**Background**

Builders of small radio-controlled cars, boats and aircraft need a micro servo: a lever that turns to the angle the receiver asks for. It must replace worn servos without changes to the model. We plan 200,000 a year.

**Goals**

- Stall torque 0.306 N m at 6 V and 0.245 N m at 4.8 V. At 4.8 V it lifts 1.5 kg at its outermost link hole, which lies at least 15 mm from the axis. A third of stall may last.
- 60 degrees in 0.14 s at 6 V.
- 180 degrees of travel, and no way to drive itself beyond.
- Play at the lever at most 1 degree.
- At most 20 g with its lead.
- An owner can replace a broken drive part with a screwdriver, without soldering.

**Constraints**

- Mounting: a 30 x 13.5 mm cut-out in thin plate, with fixing centres 34.4 mm apart for rubber grommets with 4.4 mm necks. Output axis on the centreline, 10.2 mm from one fixing centre. Servos stand side by side, so 13.5 mm is the width limit above the plate too, apart from the lever.
- At most 22 mm below the mounting face, and 20 mm above it with the lever.
- Output: the customers' 25-tooth serration, 5.9 mm over the tips, with 3.3 mm engaged. Links have 1.5 mm wire ends.
- Receiver: 4.8 to 6 V, at most 1 A, and a pulse every 20 ms, 1 to 2 ms long in normal use. Its socket has three 0.64 mm square pins at 2.54 mm, in a keyed opening for an 8 x 2.7 mm plug.
- Outdoor use in damp air, not in rain.
- Works cost at most 4 euros.
- We are a small-mechanism maker with a toolroom, machining, presswork, plastics and rubber moulding, and electronics assembly. Suppliers offer castings, sintered parts, bearings, springs, motors, sensors, cable, heat treatment and print.

The designer's answer:

## What 0.306 N m asks of a 13 mm case

The worst steady case is stall at 6 V. With a link hole at 16.5 mm, the link sees 306 / 16.5 = 18.5 N. At 4.8 V it is 245 / 16.5 = 14.8 N, or 1.5 kg.

A flat-sided brushed motor of 10 x 12 x 15 mm fits the width. It gives 2.4 mN m at stall and 14,300 rpm at 6 V. Four meshes at an assumed 90% each pass on 66%, which sets two limits:

- Torque needs a ratio of at least 306 / (2.4 x 0.656) = 194.
- Speed needs at most 14,300 x 6 / 428 = 200.

I choose 37:7, 45:11, 30:10 and 21:7, together 194.6. There is little to spare on either side.

## Folding the train into 28 mm

The output axis is fixed 7 mm from the middle of the case. The motor stands upright at the other end, 13.6 mm away. One gear pin between them gives centres of 6.6 and 7 mm. The drive goes from the motor to the pin, across to the output axis, back to the pin and across again.

| Choice | Taken | Alternative | Why it loses |
|---|---|---|---|
| Gear axes | Two, used in turn | A separate axis for each stage | Four centres of 7 mm take 28 mm before the end wheel and motor are counted |
| Meshes | Four | Three of 5.6:1 | At 7 mm centres the pinion's pitch radius is 1.06 mm, round a pin of 0.6 mm radius. At 8 mm the wheel is 13.6 mm across |
| Motor | Upright | Lying | Needs a right-angle first mesh whose depth must be set |
| Gears | Moulded | Cut metal | Three compound gears and an output gear to cut: the 4 euro aim decides |
| Output bearing | Bore in the case | Ball bearing | Another bought part, while the bore sees at most 8 MPa: cost decides again |
| Angle sensor | Potentiometer on the output | Magnet and chip | More parts to buy and align for an angle that a carbon track reads directly |

The second gear is 11.5 mm across, but 1 mm walls leave 11 mm. The side walls are therefore hollowed beside the wheels, to 0.55 mm in the top case and 0.41 mm at the thinnest place in the middle case.

## Teeth that must not bind in damp air

The last mesh carries 306 / 5.25 = 58 N. I estimate a root stress of 73 MPa, still to be tested. That is too much for acetal, so the second, third and output gears are glass-filled nylon. The first gear turns at 14,300 / 5.29 = 2,700 rpm under little load, and acetal suits it.

Moulded centres, runout and swelling all need room. Meshes two to four have 0.05 mm of backlash, so their flanks allow 0.05 / (2 tan 25°) = 0.054 mm of closing. The price is play at the arm.

Each stack of gears has 0.2 mm of end play. The wheels stand 0.25 mm apart, so with the output gear home on its shaft the round thrust faces touch first.

## Where the side loads go

The tooth force at the last mesh is 58 / cos 25° = 64 N. Between its seats the gear pin sees at most 64 x 2.05 x 6.4 / 8.45 = 99 N mm. On a 1.2 mm pin that is about 590 MPa, so it is hardened bearing steel.

The output gear runs in the top case above and on the potentiometer's 1.5 mm shaft below. The mesh lies between them, and the link pulls from above. The worst link hole is the inner one, 7.5 mm out, where stall pulls with 306 / 7.5 = 41 N. The shaft then takes up to about 97 N, 4.35 mm from its bush: 97 x 4.35 / 0.331 = 1,270 MPa. It must be a hardened shaft in a metal bush, and even so it has little margin. The case bore takes at most 107 N.

A lug on the output gear meets two blocks in the top case after 180 degrees, within the potentiometer's 220. At stall they press with 306 / 4.75 = 64 N on 1.9 x 1.0 mm, or 34 MPa.

## Three shells and one joint for the lead

The middle case carries the motor, potentiometer and gear pin. The top case has the mounting tabs, the output bearing and the pin's upper seat. The cover encloses the board. Four 1.4 x 23 screws pass from below into the top case and clamp all three.

The lead leaves through the lower joint, where closing the case squeezes a rubber grommet onto it. The grommet stands 2.6 mm out, so the servo is 30.6 mm long there. It is tilted into the cut-out lead end first; at 18 degrees the body takes 28 / cos 18° = 29.4 mm.

## Pieces at 200,000 a year

At this volume, moulds with the bearings, stops and latches formed in them save parts and work.

| Piece | Material | Process | What it asks of the shape |
|---|---|---|---|
| Top and middle case, cover | PA6 | Injection moulding | 0.6 degree draft, 1 mm walls |
| Arm, plug housing | PA6 | Injection moulding | Arm parted under its plate; two slides in the plug |
| First gear | Acetal | Injection moulding | Wheel and pinion in one cavity |
| Second, third, output gear | PA6-GF30 | Injection moulding | Gates outside the thrust faces |
| Motor pinion | Brass C360 | Turned, then hobbed | Teeth open at both ends |
| Gear pin | 100Cr6 | Cut from wire, hardened, ground | Plain, with chamfered ends |
| Grommet | NBR | Rubber moulding | Wire slot formed by a slide |
| Board | FR4 | Etched and placed | Flat, notched round the screw posts |
| Label | PET | Die cut | Sits in a 0.1 mm recess |
| Motor, potentiometer, contacts, screws | – | Bought | – |

The gear bores and bearings need about 0.02 mm in the mould, which is precision tooling.

## Power and signal

The motor draws 0.65 A at stall. Four transistors switch it, because a small controller chip cannot. Reversing at full speed would briefly draw up to twice as much, 1.3 A, and the receiver gives 1 A. The controller therefore first brakes the motor below a quarter of its speed, by shorting its tags through the bridge. Reversing then draws at most 0.65 x 1.25 = 0.81 A. I choose a microcontroller for this, with a 3.3 V regulator, because an analog chip may not be able to brake. Neither the regulator nor the braking is in the model yet, which has a controller with a 2.5 V reference. The motor's tags and the potentiometer's pins are soldered straight into the board, and no wire crosses the moving joint. Three wires carry ground, supply and signal to the plug.

## Building it, and opening it again

1. Press the gear pin into the middle case. Snap in the potentiometer and screw it down.
2. Press the pinion onto the motor, and glue the motor in from below.
3. Fit the board with its lead, and solder it from its open side.
4. Stack the first, second, third and output gears, and grease them.
5. Fit the top case, grommet, cover and four screws.
6. Latch the contacts into the plug. Fit the label, then the arm and its screw.

To change a gear, the owner removes the arm and four screws and lifts off the top case. The soldered parts stay where they are.

## Check against the brief

The closer fits that 1 degree of play asks for, and a stronger and faster motor, are not yet in the model that follows. Its release waits for an answer on play, the works cost and the tests still open.

- **Stall torque, and 1.5 kg at 4.8 V:** to be tested. The calculation gives 0.306 and 0.245 N m, and depends on 90% a mesh and on the full supply voltage at the motor. Any loss in the bridge or lead takes it below the goal, so a slightly stronger motor must be chosen.
- **Outer hole:** met, 16.5 mm against at least 15.
- **Lasting load:** to be tested, for motor heat and tooth wear.
- **Speed:** missed from rest, by calculation. The motor's free speed gives 0.136 s, but bringing its 2.4 g rotor up to speed adds about 0.01 s, before any friction. The remedy is a faster motor, as a lower ratio would cost torque. It may draw at most 0.8 A at stall, so that reversing after braking stays within 1 A.
- **Travel:** 180 degrees between stops, as asked; that it can't drive past them is not yet shown. Pulses of 1 to 2 ms use the middle 90; the rest needs shorter or longer ones. Impact on the stops is to be worked out and tested; if the PA6 blocks yield, the top case needs glass-filled nylon.
- **Play:** missed. The teeth give 0.05/5.25 + 0.05/15.75 + 0.05/50.6 + 0.06/204 = 0.014 rad, or 0.8 degrees. With bores and bearing I estimate 1.65. That room keeps the gears from binding. For 1 degree, the last mesh and its bores must lose 0.65 x π/180 x 5.25 = 0.06 mm of play, which takes finer moulds, and shells and gears that swell less, at a cost still to be worked out. Or will 1.65 degrees do for the buyer?
- **Mass:** met, 17 g with the lead, of at most 20.
- **Height:** met, 19.5 mm below the mounting face and 16.9 above, to the top of the arm screw; 22 and 20 are allowed.
- **Cut-out, fixings, axis, serration, links and plug:** met. The body is 13 x 28 mm for a 13.5 x 30 cut-out, and no wider above the plate. The 4.4 mm tab holes are 34.4 apart, with the axis 17.2 - 7 = 10.2 from one. The 25 teeth are 5.9 across and engage over 3.3, lead-ins included. Link holes are 1.6, and the keyed plug is 8 x 2.7 with ways at 2.54.
- **Current and pulses:** to be tested. The motor's 0.65 A at stall is within the 1 A limit, and so is the 0.81 A of reversing after braking. Until the braking is added, reversing can draw 1.3 A, which is too much. How long the controller must brake, and the delay this costs, are to be tested.
- **Damp air:** to be tested. The teeth have room for swelling, but nothing seals the output. If the gear pin rusts under its grease, it must be stainless; if the board suffers, it needs a coating.
- **Repair with a screwdriver:** met. The four moulded gears lift out singly. The gear pin is pressed in, the potentiometer, whose shaft carries the output gear, is soldered, and the motor with its pinion is glued and soldered in. The middle case is therefore sold as a spare with these parts, the board and the lead with its grommet and plug already fitted, so that the owner only moves the gears and shells across. It will cost much of a new servo.
- **Works cost:** not costed. Moulded gears, a moulded bearing and a potentiometer serve it.

Two weak spots remain. There is no clutch, so forcing the arm can strip the teeth; the torque that does so is to be measured, and the buyer asked whether it will do. And the potentiometer shaft is a working bearing: stall at the inner link hole needs a strength test, and its wear a life test. Fatigue from repeated stalls must be calculated first, and may call for a thicker shaft.

design.py (build123d, millimetres) builds the pieces and their assembly, and ends with product, the parts list, where each made piece names the folder of its shop programs. Its other words: bodies: what moves as one, the first standing still; joins: how the copies of a body hold; joints: a tree, each at 0 in the pose drawn; stops: copies that meet at the end of a range; couples: gears, screws, belts and cables; cables: drawn only; order: each copy with the way it comes from, and how far; show: about six seconds of the product at work; stands: false if it is held, hung or bolted down; mounted: what a wall, door or bench holds; yearly: how many are made in a year; spec: the ratings, loads, sizes and flows of such a product; drives: what moves each axis; tools: tool points with their payload. Part 1 of 2:

FILE: design.py
from collections import namedtuple
from math import acos, cos, degrees, pi, radians, sin, tan

from build123d import *


# Case; heights count from the base
CASE_W, CASE_L, CASE_H = 13, 28, 30
CORNER_R, WALL, DRAFT = 1.2, 1, 0.6
SLOPE = tan(radians(DRAFT))
FIT, SNUG = 0.05, 0.02  # between the shells, and round what sets a centre distance
SEAM_Z, JOINT_Z, LEDGE_Z, PANEL_Z, ROOF_Z = 6.5, 19.5, 26.6, 27, 29.2
STEP_Y, NOSE_R, EDGE_R, BLEND_R = -0.2, 3.4, 0.45, 0.4
PANEL_INSET, PANEL_R, PANEL_EDGE_R = 1, 0.5, 0.25
PIN_BOSS_D, PIN_BOSS_H, PIN_BOSS_R = 2.7, 0.7, 0.55
RING_D, NOSE_WALL, INSIDE_R = 9.2, 0.8, 0.3
LEAD_IN, FLARE = 0.3, 0.2  # length of a lead-in, and its width a side
BASE_R, SEAM_CHAMFER = 1, 0.12
FLOOR_T, SUMP_W, SUMP_L, SUMP_Y, SUMP_DEPTH = 1, 10, 11, 0.4, 0.3  # the sump clears the parts under the board
DIMPLE_D, DIMPLE_Y, DIMPLE_DEPTH, GATE_D = 2.8, -8, 0.2, 0.7  # a pin gate tears off inside its dimple
TONGUE_W, TONGUE_T, LIP_H = 6.6, 0.65, 1
DECK_Z, RELIEF_R = 18.7, 5.95  # the deck is sunk below the joint, and the side walls are hollowed beside the wheels
LABEL_W, LABEL_L, LABEL_T, LABEL_R, LABEL_Y, LABEL_MARGIN = 9.4, 5.4, 0.1, 0.5, -8.55, 0.2

# Tabs with seats for micro servo grommets; the servo is tilted into a 30 x 13.5 cut-out, lead end first
TAB_SPAN, TAB_T, TAB_R, TAB_EDGE_R = 39.2, 2, 1, 0.2
TAB_PITCH, TAB_HOLE_D, TAB_SLOT = 34.4, 4.4, 2.8
TAB_RIB_W, TAB_RIB_L, TAB_RIB_H, TAB_RIB_ANGLE, TAB_FILLET = 1.4, 2.8, 1.2, 55, 0.4

# Case screws
SCREW_INSET, SCREW_SEAT_Z, RECESS_R = 1.4, 1.3, 1.5
SCREW_D, SCREW_L, SCREW_HEAD_D, SCREW_HEAD_H = 1.4, 23, 2.7, 1.16
SCREW_HOLE_D, SCREW_PILOT_D, SCREW_PILOT_L, POST_R = 1.55, 1.1, 6, 1.4
SCREW_X, SCREW_Y = CASE_W / 2 - SCREW_INSET, CASE_L / 2 - SCREW_INSET
CORNERS = [(-1, -1), (1, 1), (1, -1), (-1, 1)]
SCREWS = [(i * SCREW_X, j * SCREW_Y) for i, j in CORNERS]

# Gear train, 195:1; the pinion's profile shift and the two addenda are in modules
PRESSURE_ANGLE, TIP_CLEARANCE, ROOT_ROUND = 25, 0.2, 0.38  # the last two in modules
BACKLASH, PINION_THINNING = 0.05, 0.01  # room for centre error, runout and swelling; the wheel's teeth give the rest of it
RUN_FIT = 0.04  # held by ground core pins
Mesh = namedtuple("Mesh", "module pinion wheel shift pinion_addendum wheel_addendum face clearance backlash", defaults=(TIP_CLEARANCE, BACKLASH))
MESH_1 = Mesh(0.3, 7, 37, 0.4, 1.24, 0.62, 0.7, clearance=0.26, backlash=0.06)  # the motor's pinion can't float, so its wheel leaves more room
MESH_2 = Mesh(0.25, 11, 45, 0.4, 1.33, 0.52, 1.1, clearance=0.3)  # the wheel's tips stay clear of the pinion's rounded roots
MESH_3 = Mesh(0.35, 10, 30, 0.2, 1.2, 0.75, 2, clearance=0.25)
MESH_4 = Mesh(0.5, 7, 21, 0.2, 1.15, 0.68, 3.7)
THRUST_H, WHEEL_GAP, END_PLAY = 0.2, 0.25, 0.2  # the thrust faces meet before the wheels can
GATE_RING_R, GATE_SEAT_D = 3.8, 1.3  # outside all thrust faces
SHOE_D, SHOE_ANGLE = 5.6, 230  # thrust boss under the second gear, open toward the first
PIN_Y = 0
OUTPUT_Y = PIN_Y + MESH_4.module * (MESH_4.pinion + MESH_4.wheel) / 2
MOTOR_Y = PIN_Y - MESH_1.module * (MESH_1.pinion + MESH_1.wheel) / 2
GEAR_1_Z = DECK_Z + THRUST_H
GEAR_2_Z = GEAR_1_Z + MESH_1.face + WHEEL_GAP
GEAR_3_Z = GEAR_2_Z + MESH_2.face + WHEEL_GAP
GEAR_4_Z = GEAR_3_Z + MESH_3.face + WHEEL_GAP
THRUST_Z = GEAR_4_Z + MESH_4.face + END_PLAY
PIN_D, PIN_L, PIN_SEAT, PIN_PRESS, HUB_D = 1.2, 12, 1.7, 0.04, 2.6  # its foot ends clear of the motor's round shoulder
PIN_Z = GEAR_1_Z - PIN_SEAT
PINION_L, PINION_Z, PINION_SINK = 1.7, 18.85, 0.1

# Output: Futaba 25-tooth spline, plain journal, stop lug
SPLINE_TEETH, SPLINE_D, SPLINE_ROOT_D, SPLINE_L = 25, 5.9, 5.4, 3.3  # the arm is a push fit without play
JOURNAL_D, JOURNAL_FIT, BEARING_D = 6, 0.06, 7.4  # the bearing is moulded in the top case
POCKET_D, POCKET_HUB_D, POCKET_DEPTH = 6.4, 3.4, 2.2
SOCKET_DEPTH, SOCKET_ROUND, CRUSH_R, CRUSH_GRIP = 3.4, 1.2, 0.2, 0.02
LUG_R0, LUG_R1, LUG_H, LUG_ANGLE, STOP_ANGLE, LUG_TRACK = 3.8, 5.7, 1.25, 30, 30, 0.4
TRAVEL = 180  # between the stops
ARM_ANGLE = -4.5  # from neutral, which is square to the case

ARM_Z, ARM_H, ARM_T = 30.4, 5.2, 2
ARM_DISC_D, ARM_BACK, ARM_TIP_R, ARM_ROOT_W, ARM_BLEND = 12.4, 5.4, 2.7, 10.8, 3
ARM_HOLE_D, ARM_HOLE_R, ARM_HOLE_PITCH, ARM_HOLES = 1.6, 7.5, 3, 4
ARM_REACH = ARM_HOLE_R + (ARM_HOLES - 1) * ARM_HOLE_PITCH
ARM_RECESS_D, ARM_RECESS_DEPTH = 9.4, 0.6
ARM_RING_D, ARM_WELL_D, ARM_RING_H, ARM_RIBS, ARM_RIB_W = 7, 6.1, 0.5, 8, 0.5
ARM_HUB_D, ARM_WEB, ARM_BORE_D = 8.6, 0.8, 2.8
ARM_SCREW_HEAD_D, ARM_SCREW_HEAD_H, ARM_SCREW_ANGLE = 5.2, 1.9, 10
ARM_SCREW_D, ARM_SCREW_L, ARM_PILOT_D, ARM_PILOT_L = 2.6, 6, 2.2, 5.8
ARM_SCREW_Z = ARM_Z + SPLINE_L + ARM_WEB

# Motor, flat-sided N20 can
MOTOR_D, MOTOR_W, MOTOR_L, MOTOR_Z = 12, 10, 15, 18
MOTOR_BOSS_D, MOTOR_BOSS_H, MOTOR_SHAFT_D, MOTOR_CAP_L = 4, 0.7, 1, 1.6
KNURL_D, KNURL_GROOVES, KNURL_R = 1.08, 12, 0.11
TAG_W, TAG_T, TAG_L, TAG_PITCH = 1, 0.2, 1.2, 8.2
CAN_T, ARMATURE_D, STACK_FROM, STACK_L, WINDING_H, COMMUTATOR_D = 0.5, 8.4, 2.4, 7.5, 1.3, 2
RIB_T, RIB_PITCH, CRADLE_T, CRADLE_NOTCH_W, CRADLE_NOTCH = 0.8, 4, 1.4, 1.8, 0.3

# Potentiometer; its ear, which fits one way only, is screwed down, and a hook holds the far side
POT_W, POT_L, POT_H, POT_Z, POT_BOSS_D, POT_COLLAR_D, POT_COLLAR_H = 8.6, 8, 3.6, 17, 4, 2.1, 2.7
POT_SHAFT_D, POT_PLAY, POT_FLAT = 1.5, 0.01, 0.5  # the flat lies this far from the axis
POT_PIN_D, POT_EAR_T, POT_SCREW_L, POT_SCREW_AT = 0.6, 0.8, 4, (2.2, 1.2)
POT_RIB_PITCH, POT_RIB_GRIP = 5.4, 0.03
HOOK_W, HOOK_T, HOOK_BARB, HOOK_NOSE, HOOK_WINDOW, HOOK_WINDOW_W = 3, 0.8, 0.4, 1.2, 1, 3.4
HOOK_TAKE_UP = 0.15  # the catch slopes, so that it latches on a taller body too
POT_BACK_Z = POT_Z - POT_H

# Board
BOARD_W, BOARD_L, BOARD_T, BOARD_NOTCH_R, BOARD_BOSS_D = 10.5, 25, 0.8, 1.6, 4.2
BOARD_TOP = MOTOR_Z - MOTOR_L
BOARD_Z = BOARD_TOP - BOARD_T
LEDGE_R, LEDGE_GAP, LEG_W, LEG_L = 2.3, 0.2, 0.75, 3
TAG_HOLE_D, LEAD_HOLE_D, POT_HOLE_D = 1.2, 0.9, 0.8
TAG_HOLES = [(0, MOTOR_Y + k * TAG_PITCH / 2) for k in (1, -1)]
LEAD_HOLES = [(k * 1.9, 7.7) for k in (-1, 0, 1)]  # ground, supply, signal
POT_HOLES = [(-3.9, 8.2 + k * 1.5) for k in (-1, 0, 1)]  # ground, wiper, reference

# Lead and grommet
WIRE_D = 1.4
NOTCH_W, NOTCH_H, NOTCH_R = 5.8, 3, 0.8
GROMMET_RIM, GROMMET_NECK, GROMMET_FLANGE, GROMMET_NOSE, GROMMET_TAPER = 0.6, 1.05, 0.8, 2.6, 10
GROMMET_SQUEEZE, GROMMET_GRIP = 0.3, 0.15  # neck over its notch, slot under the wires

# Futaba J plug, three ways at 2.54 for 0.64 square pins
PLUG_L, PLUG_W, PLUG_T, PLUG_PITCH = 14, 8, 2.7, 2.54
KEY_H, KEY_T, EAR_L, EAR_CHAMFER = 1.4, 0.7, 1.6, 0.3
LATCH_ROOT, LATCH_TIP, LATCH_W, WINDOW_END, SLOT_DEPTH = 3.7, 6.9, 1.5, 8.3, 1
WAY_W, WAY_T, LATCH_BARB, LATCH_RAMP = 1.8, 1.6, 0.3, 1.6
BAY_W, BAY_FLOOR, BAY_ROOF = 1.4, -0.68, 0.42  # the way ahead of the latch
FRONT_T, MOUTH, FUNNEL = 0.75, 0.8, 1.8  # the front wall funnels each pin into its contact
CONTACT_W, CONTACT_T, CONTACT_REAR, CONTACT_PLAY, CONTACT_GAP, CRIMP_L = 1.2, 0.2, 2.5, 0.1, 0.5, 2
PLUG_WAYS = [-PLUG_PITCH, 0, PLUG_PITCH]
PLUG_AT, PLUG_YAW, PLUG_DIP, PLUG_ROLL = (11.3, -21.6, 8.9), -60, 21, -4

ON_BASE = (Align.CENTER, Align.CENTER, Align.MIN)
HANGING = (Align.CENTER, Align.CENTER, Align.MAX)


def polar(r, angle):
    return r * cos(radians(angle)), r * sin(radians(angle))


def level(z):
    return Plane.XY.offset(z)


def top_edges(builder):
    return builder.faces().sort_by(Axis.Z)[-1].outer_wire().edges()


def drafted(outline, height, z=0, edge_r=0):
    """The outline raised from the level z (sunk, if height is negative), narrowing by the draft to a rounded end."""
    neutral = Plane((0, 0, z), z_dir=(0, 0, height))
    with BuildPart(mode=Mode.PRIVATE) as prism:
        extrude(Pos(0, 0, z) * outline, amount=abs(height), dir=neutral.z_dir)
        draft(prism.faces().filter_by(Plane.XY, reverse=True), neutral, DRAFT)
        if edge_r:
            fillet(prism.faces().sort_by(Axis(neutral.origin, neutral.z_dir))[-1].edges(), edge_r)
    return prism.part


def lead_in(d, upward=True):
    """The mouth of a bore that runs up (or down) from z = 0."""
    wide, narrow = d / 2 + FLARE, d / 2
    if upward:
        return Cone(wide, narrow, LEAD_IN, align=ON_BASE, mode=Mode.SUBTRACT)
    return Cone(narrow, wide, LEAD_IN, align=HANGING, mode=Mode.SUBTRACT)


def gate_seat():
    """Dimple in an underside, round the scar of a pin gate."""
    with BuildPart(mode=Mode.PRIVATE) as seat:
        Cone(GATE_SEAT_D / 2, GATE_SEAT_D / 2 - FIT, DIMPLE_DEPTH, align=ON_BASE)
    return seat.part


def tooth_radii(module, teeth, addendum, mate_addendum, clearance):
    """Root, pitch and tip radius."""
    pitch_r = module * teeth / 2
    return pitch_r - module * (mate_addendum + clearance), pitch_r, pitch_r + module * addendum


def pinion_radii(mesh):
    return tooth_radii(mesh.module, mesh.pinion, mesh.pinion_addendum, mesh.wheel_addendum, mesh.clearance)


def gear_outline(module, teeth, shift, radii, thinning):
    """Involute spur teeth with fully rounded roots, and one tooth on +X."""
    root_r, pitch_r, tip_r = radii
    base_r = pitch_r * cos(radians(PRESSURE_ANGLE))
    thickness = module * (pi / 2 + 2 * shift * tan(radians(PRESSURE_ANGLE))) - thinning

    def involute(r):
        angle = acos(min(base_r / r, 1))
        return tan(angle) - angle

    def half(r):
        return degrees(thickness / 2 / pitch_r + involute(pitch_r) - involute(r))

    foot_r = max(base_r, root_r + ROOT_ROUND * module)
    flank = [foot_r + (tip_r - foot_r) * part for part in (0, 0.1, 0.35, 0.65, 1)]
    step = 360 / teeth
    with BuildSketch(mode=Mode.PRIVATE) as outline:
        with BuildLine():
            for k in range(teeth):
                at = k * step
                Spline(*[polar(r, at - half(r)) for r in flank])
                Line(polar(tip_r, at - half(tip_r)), polar(tip_r, at + half(tip_r)))
                Spline(*[polar(r, at + half(r)) for r in flank[::-1]])
                ThreePointArc(polar(foot_r, at + half(foot_r)), polar(root_r, at + step / 2), polar(foot_r, at + step - half(foot_r)))
        make_face()
    return outline.sketch


def wheel_outline(mesh):
    radii = tooth_radii(mesh.module, mesh.wheel, mesh.wheel_addendum, mesh.pinion_addendum, mesh.clearance)
    return gear_outline(mesh.module, mesh.wheel, -mesh.shift, radii, mesh.backlash - PINION_THINNING)


def pinion_outline(mesh):
    return gear_outline(mesh.module, mesh.pinion, mesh.shift, pinion_radii(mesh), PINION_THINNING)


def pinion_teeth(mesh, height):
    """The teeth's upper ends slope away from a round thrust face, and lead the next wheel into mesh."""
    root_r, _, tip_r = pinion_radii(mesh)
    land_r = root_r - FIT
    with BuildPart(mode=Mode.PRIVATE) as teeth:
        extrude(pinion_outline(mesh), amount=height)
        with Locations((0, 0, height)):
            Cone(land_r + (tip_r - land_r) * height / LEAD_IN, land_r, height, align=HANGING, mode=Mode.INTERSECT)
    return teeth.part


def spline_outline():
    """Futaba 25-tooth serration."""
    step = 360 / SPLINE_TEETH
    tooth = [(SPLINE_D, -0.12), (SPLINE_D, 0.12), (SPLINE_ROOT_D, 0.38), (SPLINE_ROOT_D, 0.62)]
    with BuildSketch(mode=Mode.PRIVATE) as outline:
        Polygon(*[polar(d / 2, (k + part) * step) for k in range(SPLINE_TEETH) for d, part in tooth], align=None)
    return outline.sketch


def sector_outline(r0, r1, start, end):
    with BuildSketch(mode=Mode.PRIVATE) as outline:
        with BuildLine():
            CenterArc((0, 0), r0, start, end - start)
            CenterArc((0, 0), r1, start, end - start)
            Line(polar(r0, start), polar(r1, start))
            Line(polar(r0, end), polar(r1, end))
        make_face()
    return outline.sketch


def flatted_outline(play=0):
    """The potentiometer shaft's section at its flat."""
    with BuildSketch(mode=Mode.PRIVATE) as outline:
        Circle((POT_SHAFT_D + play) / 2)
        with Locations((POT_FLAT + play / 2, 0)):
            Rectangle(POT_SHAFT_D, 2 * POT_SHAFT_D, align=(Align.MIN, Align.CENTER), mode=Mode.SUBTRACT)
    return outline.sketch


def corners_outline(r):
    """Four corner patches, each rounded by r about its screw."""
    with BuildSketch(mode=Mode.PRIVATE) as outline:
        with Locations([(i * (SCREW_X + 2), j * (SCREW_Y + 2)) for i, j in CORNERS]):
            RectangleRounded(2 * (r + 2), 2 * (r + 2), r)
    return outline.sketch


def room_outline(inset=0):
    """The inside of a shell at its rim, between the four screw posts."""
    with BuildSketch(mode=Mode.PRIVATE) as outline:
        Rectangle(CASE_W - 2 * (WALL + inset), CASE_L - 2 * (WALL + inset))
        add(corners_outline(POST_R + inset), mode=Mode.SUBTRACT)
    return outline.sketch


def motor_outline(play=0):
    with BuildSketch(mode=Mode.PRIVATE) as outline:
        Circle(MOTOR_D / 2 + play)
        Rectangle(MOTOR_W + 2 * play, 2 * MOTOR_D, mode=Mode.INTERSECT)
    return outline.sketch


def tongues_outline(play=0):
    """One tongue on each end wall."""
    with BuildSketch(mode=Mode.PRIVATE) as outline:
        with GridLocations(0, CASE_L - 2 * WALL + TONGUE_T, 1, 2):
            Rectangle(TONGUE_W + 2 * play, TONGUE_T + 2 * play)
    return outline.sketch


def make_top_case():
    """Gear housing with the mounting tabs; z = 0 is its rim."""
    ledge, panel, roof = LEDGE_Z - JOINT_Z, PANEL_Z - JOINT_Z, ROOF_Z - JOINT_Z
    ceiling, thrust = roof - WALL, THRUST_Z - JOINT_Z
    with BuildPart() as case:
        # raised housing with its round nose
        with BuildSketch() as housing:
            with Locations((0, STEP_Y)):
                RectangleRounded(CASE_W, CASE_L / 2 - STEP_Y, CORNER_R, align=(Align.CENTER, Align.MIN))
            with Locations((0, PIN_Y)):
                Circle(NOSE_R)
            fillet([v for v in housing.vertices() if abs(v.Y - STEP_Y) < 0.01 and abs(v.X) < NOSE_R + 0.01], EDGE_R)
        extrude(amount=roof, taper=DRAFT)
        fillet(top_edges(case), EDGE_R)
        # label step and its panel, which blends into the housing
        with BuildPart() as step:
            with BuildSketch():
                with Locations((0, -CASE_L / 2)):
                    RectangleRounded(CASE_W, 0.7 * CASE_L, CORNER_R, align=(Align.CENTER, Align.MIN))
            extrude(amount=ledge, taper=DRAFT)
            fillet(top_edges(step), EDGE_R)
            with BuildSketch(level(ledge)):
                with Locations((0, PANEL_INSET - CASE_L / 2)):
                    RectangleRounded(CASE_W - 2 * PANEL_INSET, 0.55 * CASE_L, PANEL_R, align=(Align.CENTER, Align.MIN))
            extrude(amount=panel - ledge)
            fillet(top_edges(step), PANEL_EDGE_R)
        with BuildPart() as blend:
            extrude(housing.sketch, amount=panel + 2 * BLEND_R, taper=DRAFT)
            Box(2 * CASE_W, 2 * CASE_L, panel, align=ON_BASE)
            fillet(blend.faces().filter_by(Plane.XY).sort_by(Axis.Z)[1].inner_wires()[0].edges(), BLEND_R)
            with Locations((0, PIN_Y, ledge)):
                Box(CASE_W - 2 * (PANEL_INSET + PANEL_EDGE_R + FIT), 3 * NOSE_R, roof, align=ON_BASE, mode=Mode.INTERSECT)
        with BuildSketch(level(panel)):
            with Locations((0, LABEL_Y)):
                RectangleRounded(LABEL_W + 2 * LABEL_MARGIN, LABEL_L + 2 * LABEL_MARGIN, LABEL_R)
        extrude(amount=-LABEL_T, mode=Mode.SUBTRACT)
        # bosses over the gear pin and round the output
        with Locations((0, PIN_Y, roof)):
            Cylinder(PIN_BOSS_D / 2, PIN_BOSS_H, align=ON_BASE)
        fillet(top_edges(case), PIN_BOSS_R)
        with Locations((0, OUTPUT_Y, roof)):
            Cylinder(RING_D / 2, CASE_H - ROOF_Z, align=ON_BASE)
        fillet(top_edges(case), PANEL_EDGE_R)
        # tabs, with a rounded rib on each edge and a fillet at the root
        with BuildPart() as tabs:
            with BuildSketch():
                RectangleRounded(CASE_W, TAB_SPAN, TAB_R)
            extrude(amount=TAB_T, taper=DRAFT)
            fillet(top_edges(tabs), TAB_EDGE_R)
        with BuildPart() as ribs:
            with BuildSketch():
                with GridLocations(CASE_W - TAB_RIB_W - 2 * (TAB_EDGE_R + FIT), 0, 2, 1):
                    Rectangle(TAB_RIB_W, TAB_SPAN)
            extrude(amount=2 * TAB_T, taper=DRAFT)
            with BuildSketch(Plane.YZ):
                with Locations((0, TAB_T - TAB_FILLET)):
                    Trapezoid(CASE_L + 2 * TAB_RIB_L + TAB_FILLET, TAB_RIB_H + TAB_FILLET, TAB_RIB_ANGLE, align=(Align.CENTER, Align.MIN))
            extrude(amount=CASE_W, both=True, mode=Mode.INTERSECT)
            fillet(ribs.edges().filter_by(lambda edge: edge.center().Z > TAB_T), TAB_FILLET)
        with BuildSketch(Plane.YZ):
            foot = CASE_L / 2 - (TAB_T + 2 * TAB_FILLET) * SLOPE + TAB_FILLET
            with Locations((0, TAB_T)):
                Rectangle(2 * foot, TAB_FILLET, align=(Align.CENTER, Align.MIN))
            with Locations([(end * foot, TAB_T + TAB_FILLET) for end in (-1, 1)]):
                Circle(TAB_FILLET, mode=Mode.SUBTRACT)
        extrude(amount=CASE_W / 2 - TAB_RIB_W, both=True)
        with BuildSketch():
            with GridLocations(0, TAB_PITCH, 1, 2):
                Circle(TAB_HOLE_D / 2)
            with GridLocations(0, TAB_SPAN, 1, 2):
                Rectangle(TAB_SLOT, TAB_HOLE_D)
        extrude(amount=TAB_T + TAB_FILLET, mode=Mode.SUBTRACT)
        # gear room, and the grooves for the middle case's tongues
        add(drafted(room_outline(), panel - LABEL_T - WALL, edge_r=INSIDE_R), mode=Mode.SUBTRACT)
        with BuildSketch(mode=Mode.PRIVATE) as high_room:
            add(room_outline())
            with Locations((0, STEP_Y + WALL)):
                Rectangle(CASE_W, CASE_L, align=(Align.CENTER, Align.MIN), mode=Mode.INTERSECT)
            with Locations((0, PIN_Y)):
                Circle(NOSE_R - NOSE_WALL)
            fillet([v for v in high_room.vertices() if abs(v.Y - STEP_Y - WALL) < 0.01], 2 * INSIDE_R)
        add(drafted(high_room.sketch, ceiling, edge_r=INSIDE_R), mode=Mode.SUBTRACT)
        for y, height in ((OUTPUT_Y, ceiling), (PIN_Y, GEAR_4_Z - JOINT_Z + WHEEL_GAP)):
            with BuildSketch(mode=Mode.PRIVATE) as relief:
                with Locations((0, y)):
                    Circle(RELIEF_R)
            add(drafted(relief.sketch, height, edge_r=INSIDE_R / 2), mode=Mode.SUBTRACT)
        extrude(tongues_outline(SNUG), amount=LIP_H + END_PLAY, dir=(0, 0, 1), mode=Mode.SUBTRACT)
        # track and stops for the output gear's lug, outside the bearing's wall
        free = (TRAVEL + LUG_ANGLE) / 2
        with BuildSketch(level(thrust)):
            with Locations((0, OUTPUT_Y)):
                add(sector_outline(BEARING_D / 2, RELIEF_R - 0.1, 90 - free, 90 + free))
        extrude(amount=ceiling + LUG_TRACK - thrust, mode=Mode.SUBTRACT)
        with BuildSketch(level(thrust + FIT)):
            with Locations((0, OUTPUT_Y)):
                add(sector_outline(JOURNAL_D / 2 + FLARE, RELIEF_R + 0.2, 90 + free, 90 + free + STOP_ANGLE))
                add(sector_outline(JOURNAL_D / 2 + FLARE, RELIEF_R + 0.2, 90 - free - STOP_ANGLE, 90 - free))
            with Locations((0, PIN_Y)):
                Rectangle(RIB_T, OUTPUT_Y - PIN_Y, align=(Align.CENTER, Align.MIN))
        extrude(amount=ceiling - thrust)
        # the pin's seat and the output's bearing, which that rib ties together, and the screws' pilot holes
        for y, outer, bore, top in ((PIN_Y, HUB_D, PIN_D, PIN_Z + PIN_L + END_PLAY), (OUTPUT_Y, BEARING_D, JOURNAL_D + JOURNAL_FIT, CASE_H)):
            with Locations((0, y, thrust)):
                Cylinder(outer / 2, ceiling - thrust, align=ON_BASE)
                Cylinder(bore / 2, top - THRUST_Z, align=ON_BASE, mode=Mode.SUBTRACT)
                lead_in(bore)
        with Locations(SCREWS):
            Cylinder(SCREW_PILOT_D / 2, SCREW_PILOT_L, align=ON_BASE, mode=Mode.SUBTRACT)
            lead_in(SCREW_PILOT_D)
    return case.part


def make_middle_case():
    """Motor and potentiometer housing with the gear deck; z = 0 is its lower rim."""
    rim, deck, under, seat = JOINT_Z - SEAM_Z, DECK_Z - SEAM_Z, POT_Z - SEAM_Z, MOTOR_Z - SEAM_Z
    catch, ear = POT_BACK_Z - SEAM_Z, POT_BACK_Z + POT_EAR_T - SEAM_Z
    inside_x = CASE_W / 2 - WALL
    with BuildPart() as case:
        with BuildSketch():
            RectangleRounded(CASE_W, CASE_L, CORNER_R)
        extrude(amount=rim, taper=DRAFT)
        add(drafted(room_outline(), under, edge_r=0.8 * INSIDE_R), mode=Mode.SUBTRACT)
        # well for the first gear, and the tongues that locate the top case
        with BuildSketch(level(rim)):
            add(room_outline())
            with Locations((0, PIN_Y), (0, OUTPUT_Y)):
                Circle(RELIEF_R)
        extrude(amount=deck - rim, mode=Mode.SUBTRACT)
        with BuildPart() as tongues:
            with BuildSketch(level(rim)):
                add(tongues_outline())
            extrude(amount=LIP_H)
            chamfer(tongues.edges().group_by(Axis.Z)[-1].filter_by(lambda edge: abs(edge.center().Y) > CASE_L / 2 - WALL + FIT), LEAD_IN)
        # two stubs and two legs locate the bottom cover; the legs hold the board down
        for end, length, height in ((-1, LEG_W, LIP_H), (1, LEG_L, SEAM_Z - BOARD_TOP)):
            leg_y = end * (SCREW_Y - POST_R - FIT - length / 2)
            with BuildSketch(level(under)):
                with Locations((0, leg_y + end * 0.15)):
                    with GridLocations(2 * inside_x - LEG_W + 0.2, 0, 2, 1):
                        Rectangle(LEG_W + 0.5, length + 0.45)
            extrude(amount=-under, taper=DRAFT)
            with BuildPart() as legs:
                with BuildSketch():
                    with Locations((0, leg_y)):
                        with GridLocations(2 * (inside_x - FIT) - LEG_W, 0, 2, 1):
                            Rectangle(LEG_W, length)
                extrude(amount=-height, taper=DRAFT)
                feet = legs.edges().group_by(Axis.Z)[0]
                chamfer([edge for edge in feet if abs(edge.center().X) > inside_x - LEG_W / 2 or abs(edge.center().Y) > abs(leg_y) + FIT], LEAD_IN)
        # cradle wall and ribs round the motor, and the bosses of the gear pin and the potentiometer's screw
        with BuildSketch(level(under)):
            with Locations((0, MOTOR_Y + MOTOR_D / 2 + CRADLE_NOTCH)):
                Rectangle(CASE_W - WALL, CRADLE_T)
            with Locations((0, MOTOR_Y)):
                with GridLocations(MOTOR_W + WALL / 2, RIB_PITCH, 2, 2):
                    Rectangle(WALL, RIB_T)
            with Locations((0, PIN_Y)):
                Circle(HUB_D / 2)
            with Locations(POT_SCREW_AT):
                Circle(POST_R + 0.1)
        extrude(amount=ear - under)
        # the motor's pocket is notched where the gear pin passes close to the can
        with BuildSketch(mode=Mode.PRIVATE) as pocket:
            with Locations((0, MOTOR_Y)):
                add(motor_outline(SNUG + seat * SLOPE))
                Rectangle(CRADLE_NOTCH_W, MOTOR_D / 2 + CRADLE_NOTCH + seat * SLOPE, align=(Align.CENTER, Align.MIN))
        add(drafted(pocket.sketch, seat + LIP_H, -LIP_H), mode=Mode.SUBTRACT)
        # ribs that grip the potentiometer, and its hook under a window
        with BuildPart() as grips:
            with BuildSketch(level(under)):
                with Locations((0, OUTPUT_Y)):
                    with GridLocations(POT_W + 2 * (WALL - POT_RIB_GRIP), POT_RIB_PITCH, 2, 2):
                        Rectangle(2 * WALL, RIB_T)
            extrude(amount=-0.8 * POT_H, taper=DRAFT)
            chamfer(grips.edges().group_by(Axis.Z)[0].filter_by(Axis.Y), LEAD_IN)
        hook_y = OUTPUT_Y + POT_L / 2
        barb, root, tip = hook_y - HOOK_BARB, hook_y + FIT, catch - HOOK_NOSE
        with BuildPart():
            with BuildSketch(Plane.YZ):
                Polygon((root, under), (hook_y, catch), (barb, catch - HOOK_TAKE_UP), (barb, catch - 0.4), (root, tip), (hook_y + HOOK_T, tip), (root + HOOK_T, under), align=None)
            extrude(amount=HOOK_W, both=True)
            with BuildSketch(level(under)):
                Rectangle(HOOK_W, CASE_L)
            extrude(amount=tip - under, taper=DRAFT, mode=Mode.INTERSECT)
        with Locations((0, root - HOOK_WINDOW / 2, under)):
            Box(HOOK_WINDOW_W, HOOK_WINDOW, deck - under, align=ON_BASE, mode=Mode.SUBTRACT)
        # seats in the deck; the shoe takes a hard push on the arm past the potentiometer
        with BuildSketch(level(deck)):
            with Locations((0, OUTPUT_Y)):
                add(sector_outline(POT_BOSS_D / 2, SHOE_D / 2, 90 - SHOE_ANGLE / 2, 90 + SHOE_ANGLE / 2))
        extrude(amount=GEAR_2_Z - DECK_Z, dir=(0, 0, 1))
        with Locations((0, PIN_Y, deck + THRUST_H)):
            Cylinder(HUB_D / 2, THRUST_H, align=HANGING)
            Cylinder((PIN_D - PIN_PRESS) / 2, PIN_SEAT, align=HANGING, mode=Mode.SUBTRACT)
            lead_in(PIN_D - PIN_PRESS, upward=False)
        for y, d, z in ((MOTOR_Y, MOTOR_BOSS_D + SNUG, seat), (OUTPUT_Y, POT_BOSS_D, under)):
            with Locations((0, y, z)):
                Cylinder(d / 2, deck - z, align=ON_BASE, mode=Mode.SUBTRACT)
                lead_in(d)
        with Locations((*POT_SCREW_AT, ear)):
            Cylinder(SCREW_PILOT_D / 2, POT_SCREW_L - POT_EAR_T + 0.55, align=ON_BASE, mode=Mode.SUBTRACT)
            lead_in(SCREW_PILOT_D)
        with Locations(SCREWS):
            mouth = SCREW_HOLE_D + 2 * rim * SLOPE
            Cone(mouth / 2, SCREW_HOLE_D / 2, rim, align=ON_BASE, mode=Mode.SUBTRACT)
            lead_in(mouth - FLARE)
        with BuildSketch(Plane.XZ.offset(-CASE_L / 2)):
            RectangleRounded(NOTCH_W, NOTCH_H, NOTCH_R)
        extrude(amount=2 * WALL, mode=Mode.SUBTRACT)
    return case.part


def make_bottom_cover():
    """Tray round the board, with a recess for each screw head; z = 0 is the base."""
    with BuildPart() as cover:
        with BuildSketch(level(SEAM_Z)):
            RectangleRounded(CASE_W, CASE_L, CORNER_R)
        extrude(amount=-SEAM_Z, taper=DRAFT)
        fillet(cover.faces().sort_by(Axis.Z)[0].edges(), BASE_R)
        chamfer(top_edges(cover), SEAM_CHAMFER)
        add(drafted(room_outline(), FLOOR_T - SEAM_Z, SEAM_Z, INSIDE_R), mode=Mode.SUBTRACT)
        with BuildSketch(level(FLOOR_T)):
            with Locations((0, SUMP_Y)):
                RectangleRounded(SUMP_W, SUMP_L, CORNER_R / 2)
        extrude(amount=-SUMP_DEPTH, taper=30, mode=Mode.SUBTRACT)
        # ledges just short of the board's corners
        with BuildSketch(level(FLOOR_T)):
            add(corners_outline(LEDGE_R))
            Rectangle(CASE_W - WALL, CASE_L - WALL, mode=Mode.INTERSECT)
        extrude(amount=BOARD_Z - LEDGE_GAP - FLOOR_T)
        extrude(corners_outline(RECESS_R), amount=SCREW_SEAT_Z, mode=Mode.SUBTRACT)
        with Locations([(x, y, SCREW_SEAT_Z) for x, y in SCREWS]):
            Cylinder(SCREW_HOLE_D / 2, SEAM_Z, align=ON_BASE, mode=Mode.SUBTRACT)
            lead_in(SCREW_HOLE_D)
        # the gate's dimple, with the pip that the gate leaves
        with Locations((0, DIMPLE_Y)):
            Cylinder(DIMPLE_D / 2, DIMPLE_DEPTH, align=ON_BASE, mode=Mode.SUBTRACT)
        with Locations((0, DIMPLE_Y, DIMPLE_DEPTH)):
            Cylinder(GATE_D / 2, DIMPLE_DEPTH / 2, align=HANGING)
        with BuildSketch(Plane.XZ.offset(-CASE_L / 2)):
            with Locations((0, SEAM_Z)):
                RectangleRounded(NOTCH_W, NOTCH_H, NOTCH_R)
        extrude(amount=2 * WALL, mode=Mode.SUBTRACT)
    return cover.part


def compound_gear(wheel, pinion, height, shaft_d):
    with BuildPart() as gear:
        extrude(wheel_outline(wheel), amount=wheel.face)
        add(pinion_teeth(pinion, height))
        Cylinder((shaft_d + RUN_FIT) / 2, height, align=ON_BASE, mode=Mode.SUBTRACT)
        lead_in(shaft_d + RUN_FIT)
        with PolarLocations(GATE_RING_R, 3):
            add(gate_seat(), mode=Mode.SUBTRACT)
    return gear.part


def make_first_gear():
    return compound_gear(MESH_1, MESH_2, GEAR_3_Z - GEAR_1_Z, PIN_D)


def make_second_gear():
    return compound_gear(MESH_2, MESH_3, GEAR_4_Z - GEAR_2_Z - END_PLAY, POT_SHAFT_D)


def make_third_gear():
    return compound_gear(MESH_3, MESH_4, THRUST_Z - GEAR_3_Z - END_PLAY, PIN_D)


def make_output_gear():
    """Wheel, stop lug, journal and spline in one; the lug lies on +Y at neutral."""
    shoulder = ARM_Z - GEAR_4_Z - 0.1
    top = ARM_Z + SPLINE_L - GEAR_4_Z
    with BuildPart() as gear:
        extrude(wheel_outline(MESH_4), amount=MESH_4.face)
        extrude(sector_outline(LUG_R0, LUG_R1, 90 - LUG_ANGLE / 2, 90 + LUG_ANGLE / 2), amount=MESH_4.face + LUG_H, dir=(0, 0, 1))
        Cylinder(JOURNAL_D / 2, shoulder, align=ON_BASE)
        with BuildPart():
            with BuildSketch(level(shoulder)):
                add(spline_outline())
            extrude(amount=top - shoulder)
            with Locations((0, 0, top)):
                Cone(SPLINE_D, SPLINE_ROOT_D / 2 - 0.1, top - shoulder, align=HANGING, mode=Mode.INTERSECT)
        with BuildSketch(mode=Mode.PRIVATE) as pocket:
            Circle(POCKET_D / 2)
            Circle(POCKET_HUB_D / 2, mode=Mode.SUBTRACT)
        add(drafted(pocket.sketch, POCKET_DEPTH, edge_r=2 * INSIDE_R), mode=Mode.SUBTRACT)
        with Locations((0, GATE_RING_R)):
            add(gate_seat(), mode=Mode.SUBTRACT)
        # socket: its floor stops on the shaft's end and leaves the second gear free, its round mouth takes
        # the side load, and three crush ribs take the play out of its flat
        with BuildSketch():
            add(flatted_outline(SNUG))
            stand_off = CRUSH_R - CRUSH_GRIP
            with Locations((POT_FLAT + stand_off, 2 * CRUSH_R), (POT_FLAT + stand_off, -2 * CRUSH_R), (-POT_SHAFT_D / 2 - stand_off, 0)):
                Circle(CRUSH_R, mode=Mode.SUBTRACT)
        extrude(amount=SOCKET_DEPTH, mode=Mode.SUBTRACT)
        Cylinder((POT_SHAFT_D + SNUG) / 2, SOCKET_ROUND, align=ON_BASE, mode=Mode.SUBTRACT)
        lead_in(POT_SHAFT_D + SNUG)
        with Locations((0, 0, top)):
            Cylinder(ARM_PILOT_D / 2, ARM_PILOT_L, align=HANGING, mode=Mode.SUBTRACT)
            Cone(ARM_PILOT_D / 2, ARM_SCREW_D / 2 + 0.05, 0.4, align=HANGING, mode=Mode.SUBTRACT)
    return gear.part


def make_pinion():
    """Brass; the knurl of the motor's shaft bites into its drilled bore."""
    tip_r = pinion_radii(MESH_1)[2]
    with BuildPart() as pinion:
        extrude(pinion_outline(MESH_1), amount=PINION_L)
        with Locations((0, 0, PINION_L)):
            Cone(tip_r - LEAD_IN + PINION_L, tip_r - LEAD_IN, PINION_L, align=HANGING, mode=Mode.INTERSECT)
        Cylinder(MOTOR_SHAFT_D / 2, PINION_L, align=ON_BASE, mode=Mode.SUBTRACT)
        Cone(MOTOR_SHAFT_D / 2 + PINION_SINK, MOTOR_SHAFT_D / 2, PINION_SINK, align=ON_BASE, mode=Mode.SUBTRACT)
    return pinion.part


def make_gear_pin():
    """Pressed to the floor of its seat in the deck; the top case slips over its other end."""
    with BuildPart() as pin:
        with BuildSketch(Plane.XZ):
            r, end = PIN_D / 2, PIN_D / 2 - FLARE
            Polygon((0, 0), (end, 0), (r, LEAD_IN), (r, PIN_L - LEAD_IN), (end, PIN_L), (0, PIN_L), align=None)
        revolve(axis=Axis.Z)
    return pin.part


def make_arm():
    """Single arm along +X; z = 0 is the foot of its hub."""
    under, floor, seat = ARM_H - ARM_T, ARM_H - ARM_RECESS_DEPTH, SPLINE_L + ARM_WEB
    with BuildPart() as arm:
        with BuildSketch(level(under)) as plate:
            with BuildLine():
                lean = degrees((ARM_ROOT_W / 2 - ARM_TIP_R) / ARM_REACH)
                x, y = polar(ARM_TIP_R, 90 - lean)
                Polyline((ARM_REACH + x, y), (0, ARM_ROOT_W / 2), (0, -ARM_ROOT_W / 2), (ARM_REACH + x, -y))
                ThreePointArc((ARM_REACH + x, -y), (ARM_REACH + ARM_TIP_R, 0), (ARM_REACH + x, y))
            make_face()
            Circle(ARM_DISC_D / 2)
            fillet([v for v in plate.vertices() if 1 < v.X < ARM_DISC_D / 2 and abs(v.Y) > 1], ARM_BLEND)
            with Locations((-ARM_BACK, 0)):
                Rectangle(ARM_DISC_D, ARM_DISC_D, align=(Align.MAX, Align.CENTER), mode=Mode.SUBTRACT)
        extrude(amount=ARM_T)
        with BuildSketch(level(under)):
            Circle(ARM_HUB_D / 2)
        extrude(amount=-under, taper=2 * DRAFT)
        hub_root = [edge for edge in arm.edges().filter_by(GeomType.CIRCLE) if abs(edge.radius - ARM_HUB_D / 2) < 0.01]
        fillet(hub_root, 2 * INSIDE_R)
        with Locations([(ARM_HOLE_R + k * ARM_HOLE_PITCH, 0, under) for k in range(ARM_HOLES)]):
            Cylinder(ARM_HOLE_D / 2, ARM_T, align=ON_BASE, mode=Mode.SUBTRACT)
        # ribbed ring round the screw head
        with Locations((0, 0, floor)):
            Cylinder(ARM_RECESS_D / 2, ARM_RECESS_DEPTH, align=ON_BASE, mode=Mode.SUBTRACT)
            Cylinder(ARM_RING_D / 2, ARM_RECESS_DEPTH + ARM_RING_H, align=ON_BASE)
        with BuildPart(mode=Mode.PRIVATE) as rib:
            with BuildSketch(Plane.XZ):
                r0, r1 = ARM_RING_D / 2 - 0.1, ARM_RECESS_D / 2 + 0.1
                Polygon((r0, floor), (r1, floor), (r1, ARM_H - 0.2), (r0, ARM_H + ARM_RING_H - 0.05), align=None)
            extrude(amount=ARM_RIB_W / 2, both=True)
        with PolarLocations(0, ARM_RIBS):
            add(rib.part)
        with Locations((0, 0, seat)):
            Cylinder(ARM_WELL_D / 2, ARM_H, align=ON_BASE, mode=Mode.SUBTRACT)
        # splined socket with its lead-in
        extrude(spline_outline(), amount=SPLINE_L, mode=Mode.SUBTRACT)
        Cone(SPLINE_D / 2 + 0.15, SPLINE_ROOT_D / 2 - 0.05, 0.4, align=ON_BASE, mode=Mode.SUBTRACT)
        Cylinder(ARM_BORE_D / 2, seat, align=ON_BASE, mode=Mode.SUBTRACT)
    return arm.part


def make_label():
    with BuildPart() as label:
        with BuildSketch():
            RectangleRounded(LABEL_W, LABEL_L, LABEL_R)
        extrude(amount=LABEL_T)
    return label.part


def make_grommet():
    """Squeezed on to the lead by the lower joint; Y runs outward from the case's end face."""
    rim = (NOTCH_W + 2 * GROMMET_RIM, NOTCH_H + 2 * GROMMET_RIM, NOTCH_R + GROMMET_RIM)
    outward = Plane((0, 0, 0), x_dir=(1, 0, 0), z_dir=(0, 1, 0))
    with BuildPart() as grommet:
        with BuildSketch(outward):
            RectangleRounded(*rim)
        extrude(amount=GROMMET_NOSE, taper=GROMMET_TAPER)
        with BuildSketch(outward):
            RectangleRounded(NOTCH_W, NOTCH_H + GROMMET_SQUEEZE, NOTCH_R)
        extrude(amount=-GROMMET_NECK)
        with BuildSketch(outward.offset(-GROMMET_NECK)):
            RectangleRounded(*rim)
        extrude(amount=-GROMMET_FLANGE)
        with BuildSketch(outward):
            SlotOverall(3 * WIRE_D, WIRE_D - GROMMET_GRIP)
        extrude(amount=GROMMET_NOSE, both=True, mode=Mode.SUBTRACT)
    return grommet.part


def plug_ways():
    """The three ways, from the back: tall as far as the latch's window, and low ahead of it."""
    with BuildPart(mode=Mode.PRIVATE) as ways:
        with BuildSketch(Plane.YZ):
            with Locations([(y, 0) for y in PLUG_WAYS]):
                Rectangle(WAY_W, WAY_T)
        extrude(amount=WINDOW_END, taper=DRAFT)
        with BuildSketch(Plane.YZ.offset(WINDOW_END)):
            with Locations([(y, BAY_FLOOR) for y in PLUG_WAYS]):
                Rectangle(BAY_W, BAY_ROOF - BAY_FLOOR, align=(Align.CENTER, Align.MIN))
        extrude(amount=PLUG_L - FRONT_T - WINDOW_END, taper=DRAFT)
    return ways.part


def plug_mouths():
    """The three funnels in the front wall."""
    with BuildPart(mode=Mode.PRIVATE) as mouths:
        for size, depth, taper in ((FUNNEL, (FUNNEL - MOUTH) / 2, 45), (MOUTH, FRONT_T, 0)):
            with BuildSketch(Plane.YZ.offset(PLUG_L)):
                with Locations([(y, 0) for y in PLUG_WAYS]):
                    Rectangle(size, size)
            extrude(amount=-depth, taper=taper)
    return mouths.part

def make_plug_housing():
    """X runs from the wires to the tip, Y toward the key; the latches lie on +Z."""
    face = PLUG_T / 2
    with BuildPart() as plug:
        Box(PLUG_L, PLUG_W, PLUG_T, align=(Align.MIN, Align.CENTER, Align.CENTER))
        with Locations((0, PLUG_W / 2)):
            Box(EAR_L, KEY_H, PLUG_T, align=(Align.MIN, Align.MIN, Align.CENTER))
        with BuildSketch(level(face)):
            Polygon((0, PLUG_W / 2), (PLUG_L, PLUG_W / 2), (PLUG_L - KEY_H, PLUG_W / 2 + KEY_H), (0, PLUG_W / 2 + KEY_H), align=None)
        extrude(amount=-KEY_T)
        chamfer(plug.edges().filter_by(Axis.Z).group_by(Axis.X)[0].sort_by(Axis.Y)[-1], EAR_CHAMFER)
        add([plug_ways(), plug_mouths()], mode=Mode.SUBTRACT)
        # three latch fingers, freed by slots and a window
        with BuildSketch(level(face)):
            with Locations((LATCH_ROOT, PLUG_PITCH + WAY_W / 2 + 0.1)):
                Rectangle(WINDOW_END - LATCH_ROOT, PLUG_W, align=(Align.MIN, Align.MAX))
            with Locations([(LATCH_ROOT, y) for y in PLUG_WAYS]):
                Rectangle(LATCH_TIP - LATCH_ROOT, LATCH_W, align=(Align.MIN, Align.CENTER), mode=Mode.SUBTRACT)
        extrude(amount=-SLOT_DEPTH, mode=Mode.SUBTRACT)
        for y in PLUG_WAYS:
            with BuildSketch(Plane.XZ.offset(-y)):
                Polygon((LATCH_TIP - LATCH_RAMP, WAY_T / 2), (LATCH_TIP, BAY_ROOF), (LATCH_TIP, WAY_T / 2), align=None)
            extrude(amount=CONTACT_W / 2, both=True)
    return plug.part


def make_contact():
    """Crimp socket for a 0.64 square pin, in the plug's coordinates: a channel with two leaves, and a bridge for the latch."""
    floor, back, tip = -CONTACT_W / 2, LATCH_TIP + CONTACT_PLAY, PLUG_L - FRONT_T - CONTACT_PLAY
    with BuildPart() as contact:
        with BuildSketch(Plane.YZ.offset(back)):
            with Locations((0, floor)):
                Rectangle(CONTACT_W, BAY_ROOF - CONTACT_PLAY - floor, align=(Align.CENTER, Align.MIN))
            with Locations((0, floor + CONTACT_T)):
                Rectangle(CONTACT_W - 2 * CONTACT_T, CONTACT_W, align=(Align.CENTER, Align.MIN), mode=Mode.SUBTRACT)
        extrude(amount=tip - back)
        with BuildSketch(Plane.YZ.offset(back)):
            with Locations((0, floor)):
                Rectangle(CONTACT_W, BAY_ROOF + LATCH_BARB - floor, align=(Align.CENTER, Align.MIN))
            Rectangle(CONTACT_W - 2 * CONTACT_T, CONTACT_W - 2 * CONTACT_T, mode=Mode.SUBTRACT)
        extrude(amount=WINDOW_END - CONTACT_PLAY - back)
        with Locations((CONTACT_REAR, 0, floor)):
            Box(WINDOW_END - CONTACT_REAR - CONTACT_PLAY, WAY_W - 0.3, CONTACT_T, align=(Align.MIN, Align.CENTER, Align.MIN))
        with BuildSketch(Plane.YZ.offset(CONTACT_REAR)):
            with Locations((0, -0.1)):
                RectangleRounded(CONTACT_W, 0.9, 0.35)
        extrude(amount=CRIMP_L)
        # the leaves that press on the pin
        with BuildSketch(level(0)):
            wall, nip = (CONTACT_W - CONTACT_T) / 2, CONTACT_GAP / 2 + CONTACT_T / 4
            for side in (-1, 1):
                with BuildLine():
                    Polyline((tip - 0.5, side * wall), (tip - 3, side * nip), (tip - 3.6, side * (nip + 0.02)))
                    offset(amount=CONTACT_T / 4)
                make_face()
        extrude(amount=0.25, both=True)
    return contact.part


def make_motor_can():
    """Brushed motor's can with its two magnets and end cap; z = 0 is its front face."""
    cap = MOTOR_CAP_L - MOTOR_L
    with BuildPart() as can:
        extrude(motor_outline(), amount=MOTOR_L, dir=(0, 0, -1))
        fillet(top_edges(can), 2 * CAN_T)
        with BuildSketch(level(cap)):
            Circle(MOTOR_D)
            Circle(MOTOR_D / 2 - 0.2, mode=Mode.SUBTRACT)
        extrude(amount=-MOTOR_CAP_L, mode=Mode.SUBTRACT)
        with BuildSketch(level(cap)):
            Circle(MOTOR_D / 2 - CAN_T)
            Rectangle(MOTOR_W - 2 * CAN_T, 2 * MOTOR_D, mode=Mode.INTERSECT)
        extrude(amount=-cap - CAN_T, mode=Mode.SUBTRACT)
        with BuildSketch(level(-STACK_FROM + 0.5)):
            for middle in (90, 270):
                add(sector_outline(ARMATURE_D / 2 + 0.2, MOTOR_D / 2 - 0.2, middle - 55, middle + 55))
        extrude(amount=-STACK_L - 1)
        Cylinder(MOTOR_BOSS_D / 2, MOTOR_BOSS_H, align=ON_BASE)
        with Locations((0, 0, -MOTOR_L)):
            Cylinder(MOTOR_BOSS_D / 2, MOTOR_BOSS_H, align=HANGING)
            Cylinder((MOTOR_SHAFT_D + SNUG) / 2, MOTOR_L + MOTOR_BOSS_H, align=ON_BASE, mode=Mode.SUBTRACT)
        with Locations([(x, y - MOTOR_Y, -MOTOR_L) for x, y in TAG_HOLES]):
            Box(TAG_W, TAG_T, TAG_L, align=HANGING)
    return can.part


def make_motor_rotor():
    """Shaft with its knurled end, three wound poles and commutator."""
    with BuildPart() as rotor:
        with Locations((0, 0, FIT - MOTOR_L)):
            Cylinder(MOTOR_SHAFT_D / 2, MOTOR_L - FIT + PINION_Z + PINION_L - MOTOR_Z, align=ON_BASE)
        chamfer(top_edges(rotor), LEAD_IN)
        with BuildSketch(level(PINION_Z - MOTOR_Z)):
            Circle(KNURL_D / 2)
            with PolarLocations(KNURL_D / 2, KNURL_GROOVES):
                Circle(KNURL_R, mode=Mode.SUBTRACT)
        extrude(amount=PINION_L - LEAD_IN - FIT)
        with BuildSketch(level(-STACK_FROM)):
            Circle(ARMATURE_D / 2)
            with PolarLocations(ARMATURE_D / 2, 3, start_angle=60):
                Rectangle(0.55 * ARMATURE_D, 1.1, mode=Mode.SUBTRACT)
        extrude(amount=-STACK_L)
        with BuildSketch(Plane.YZ.offset(0.15 * ARMATURE_D), mode=Mode.PRIVATE) as winding:
            with Locations((0, -STACK_FROM - STACK_L / 2)):
                RectangleRounded(0.42 * ARMATURE_D, STACK_L + 2 * WINDING_H, WINDING_H)
        with PolarLocations(0, 3):
            add(extrude(winding.sketch, amount=0.24 * ARMATURE_D, mode=Mode.PRIVATE))
        with Locations((0, 0, MOTOR_CAP_L - MOTOR_L + FIT)):
            Cylinder(COMMUTATOR_D / 2, MOTOR_L - MOTOR_CAP_L - CAN_T - 2 * FIT, align=ON_BASE)
    return rotor.part


def make_pot_body():
    """Servo potentiometer with an ear and three long pins; z = 0 is the face that lies under the deck."""
    ear_x, ear_y = POT_SCREW_AT[0], POT_SCREW_AT[1] - OUTPUT_Y
    with BuildPart() as body:
        Box(POT_W, POT_L, POT_H, align=HANGING)
        fillet(body.edges().filter_by(Axis.Z), 0.5)
        with BuildSketch(level(-POT_H)):
            with Locations((ear_x, ear_y)):
                Circle(POST_R)
                Rectangle(2 * POST_R, -ear_y, align=(Align.CENTER, Align.MIN))
                Circle(SCREW_HOLE_D / 2, mode=Mode.SUBTRACT)
        extrude(amount=POT_EAR_T)
        Cylinder(POT_BOSS_D / 2, DECK_Z - POT_Z, align=ON_BASE)
        Cylinder(POT_COLLAR_D / 2, POT_COLLAR_H, align=ON_BASE)
        with Locations((0, 0, WALL - POT_H)):
            Cylinder((POT_SHAFT_D + POT_PLAY) / 2, 2 * POT_H, align=ON_BASE, mode=Mode.SUBTRACT)
        with Locations([(x, y - OUTPUT_Y, -POT_H) for x, y in POT_HOLES]):
            Cylinder(POT_PIN_D / 2, POT_BACK_Z - BOARD_TOP + TAG_L + LEAD_IN, align=HANGING)
        chamfer(body.edges().group_by(Axis.Z)[0], FLARE)
    return body.part


def make_pot_shaft():
    with BuildPart() as shaft:
        foot = WALL - POT_H
        with Locations((0, 0, foot)):
            Cylinder(POT_SHAFT_D / 2, GEAR_4_Z + SOCKET_ROUND - WHEEL_GAP - POT_Z - foot, align=ON_BASE)
        extrude(flatted_outline(), amount=GEAR_4_Z + SOCKET_DEPTH - POT_Z)
        chamfer(top_edges(shaft), FLARE)
    return shaft.part


def make_board():
    with BuildPart() as board:
        with BuildSketch():
            Rectangle(BOARD_W, BOARD_L)
            add(corners_outline(BOARD_NOTCH_R), mode=Mode.SUBTRACT)
            for places, d in (([(0, MOTOR_Y)], BOARD_BOSS_D), (TAG_HOLES, TAG_HOLE_D), (LEAD_HOLES, LEAD_HOLE_D), (POT_HOLES, POT_HOLE_D)):
                with Locations(places):
                    Circle(d / 2, mode=Mode.SUBTRACT)
        extrude(amount=BOARD_T)
    return board.part


def tapping_screw(d, length, head_d, head_h, point):
    """Domed head with a cross recess; z = 0 is the face under the head."""
    with BuildPart() as screw:
        with BuildSketch(Plane.XZ):
            with BuildLine():
                rim = (head_d / 2, 0.4 * head_h)
                Polyline(rim, (head_d / 2, 0), (d / 2, 0), (d / 2, point - length), ((d - point) / 2, -length), (0, -length), (0, head_h))
                TangentArc((0, head_h), rim, tangent=(1, 0))
            make_face()
        revolve(axis=Axis.Z)
        with BuildPart(mode=Mode.SUBTRACT):
            with BuildSketch(level(head_h)):
                Rectangle(head_d, 0.14 * head_d)
                Rectangle(0.14 * head_d, head_d)
                Rectangle(0.22 * head_d, 0.22 * head_d, rotation=45)
            extrude(amount=-head_h)
            with Locations((0, 0, head_h)):
                Cone(0.08 * head_d, 0.31 * head_d, 0.85 * head_h, align=HANGING, mode=Mode.INTERSECT)
    return screw.part


def make_case_screw():
    return tapping_screw(SCREW_D, SCREW_L, SCREW_HEAD_D, SCREW_HEAD_H, point=0.8 * SCREW_D)


def make_pot_screw():
    return tapping_screw(SCREW_D, POT_SCREW_L, SCREW_HEAD_D, SCREW_HEAD_H, point=0.8 * SCREW_D)


def make_arm_screw():
    return tapping_screw(ARM_SCREW_D, ARM_SCREW_L, ARM_SCREW_HEAD_D, ARM_SCREW_HEAD_H, point=0.25 * ARM_SCREW_D)


def pinion_angle(mesh, wheel_angle, toward):
    """Where a pinion stands in mesh; it lies in the direction toward from its wheel."""
    return (toward + 180 + (180 - (wheel_angle - toward) * mesh.wheel) / mesh.pinion) % 360


GEAR_3_ANGLE = pinion_angle(MESH_4, ARM_ANGLE, -90)
GEAR_2_ANGLE = pinion_angle(MESH_3, GEAR_3_ANGLE, 90)
GEAR_1_ANGLE = pinion_angle(MESH_2, GEAR_2_ANGLE, -90)
ROTOR_ANGLE = pinion_angle(MESH_1, GEAR_1_ANGLE, -90)
PLUG = Pos(PLUG_AT) * Rot(Z=PLUG_YAW) * Rot(Y=PLUG_DIP) * Rot(X=90 + PLUG_ROLL)

# The lead is wound once round the case. Each station is the red wire's centre, the way to
# the black wire beside it, and the spacing; the wires fan out before the plug.
LEAD_WAY = [
    ((1.5, 21.2, 7), (-0.8, 0.55, 0.25), 1),
    ((6.4, 23.8, 9.4), (-0.35, 0.6, 0.7), 1),
    ((10.6, 20.2, 12.8), (-0.1, 0.35, 0.95), 1),
    ((9.6, 12.5, 15), (0, 0, 1), 1),
    ((7.7, 4, 15.4), (0, 0, 1), 1),
    ((8.1, -4, 15.5), (0, 0, 1), 1),
    ((8.3, -9.6, 15.3), (0, 0, 1), 1),
    ((6.7, -14.4, 15.1), (0, 0, 1), 1),
    ((2.2, -16.3, 14.9), (0, 0, 1), 1),
    ((-2, -16.3, 14.9), (0, 0, 1), 1),
    ((-6.6, -14.5, 15), (0, 0, 1), 1),
    ((-8.7, -9.4, 15), (0, 0, 1), 1),
    ((-7.7, -1.8, 15), (0, 0, 1), 1),
    ((-8.1, 6.2, 14.2), (0, 0, 1), 1),
    ((-7.4, 13.2, 13.2), (0, 0, 1), 1),
    ((-3.5, 16.8, 12.6), (0, -0.2, 1), 1),
    ((2.5, 17.6, 11.4), (0.1, -0.6, 0.8), 1),
    ((7.6, 15, 9.4), (-0.5, -0.7, 0.45), 1),
    ((9.3, 8, 7.6), (-0.9, 0, -0.4), 1),
    ((9.3, 0, 7.4), (-0.5, 0, -0.85), 1),
    ((10.6, -8.6, 8.5), (-0.35, 0, -0.95), 1),
    ((10.6, -15.4, 9.8), (-0.35, 0, -0.95), 1.4),
]


def station(point, direction):
    return ["frame", list(point), list(Vector(direction).normalized())]


def lead_wire(k, colour):
    """Wire k of the lead: from its pad, through the grommet and round the case to its contact."""
    side, (x, y) = 1 - k, LEAD_HOLES[k]
    along = (PLUG * Pos(1, 0, 0)).position - PLUG.position
    mouth, crimp = [(PLUG * Pos(u, PLUG_WAYS[k], 0)).position for u in (0, CONTACT_REAR)]
    inside, outside = [Vector(-side * WIRE_D, CASE_L / 2 + v, SEAM_Z) for v in (-WALL - GROMMET_FLANGE - 0.1, GROMMET_NOSE)]
    loop = [outside, *[Vector(at) + Vector(way).normalized() * side * spacing * WIRE_D for at, way, spacing in LEAD_WAY], mouth]
    through = [station((x, y, BOARD_TOP), (0, 0.25, 1)), station(inside, (0, 1, 0)), station(outside, (0, 1, 0))]
    through += [station(b, (c - b) / (c - b).length ** 2 + (b - a) / (b - a).length ** 2) for a, b, c in zip(loop, loop[1:], loop[2:])]
    return {"d": WIRE_D, "finish": colour, "through": through + [station(mouth, along), station(crimp, along)]}


def hinge(name, body, y, z):
    return {"name": name, "type": "hinge", "on": "frame", "moves": body, "at": [0, y, z], "axis": [0, 0, 1]}


def couple(follows, drive, mesh, pinion, wheel):
    return {"follows": follows, "drive": drive, "ratio": -mesh.wheel / mesh.pinion, "between": [pinion, wheel]}
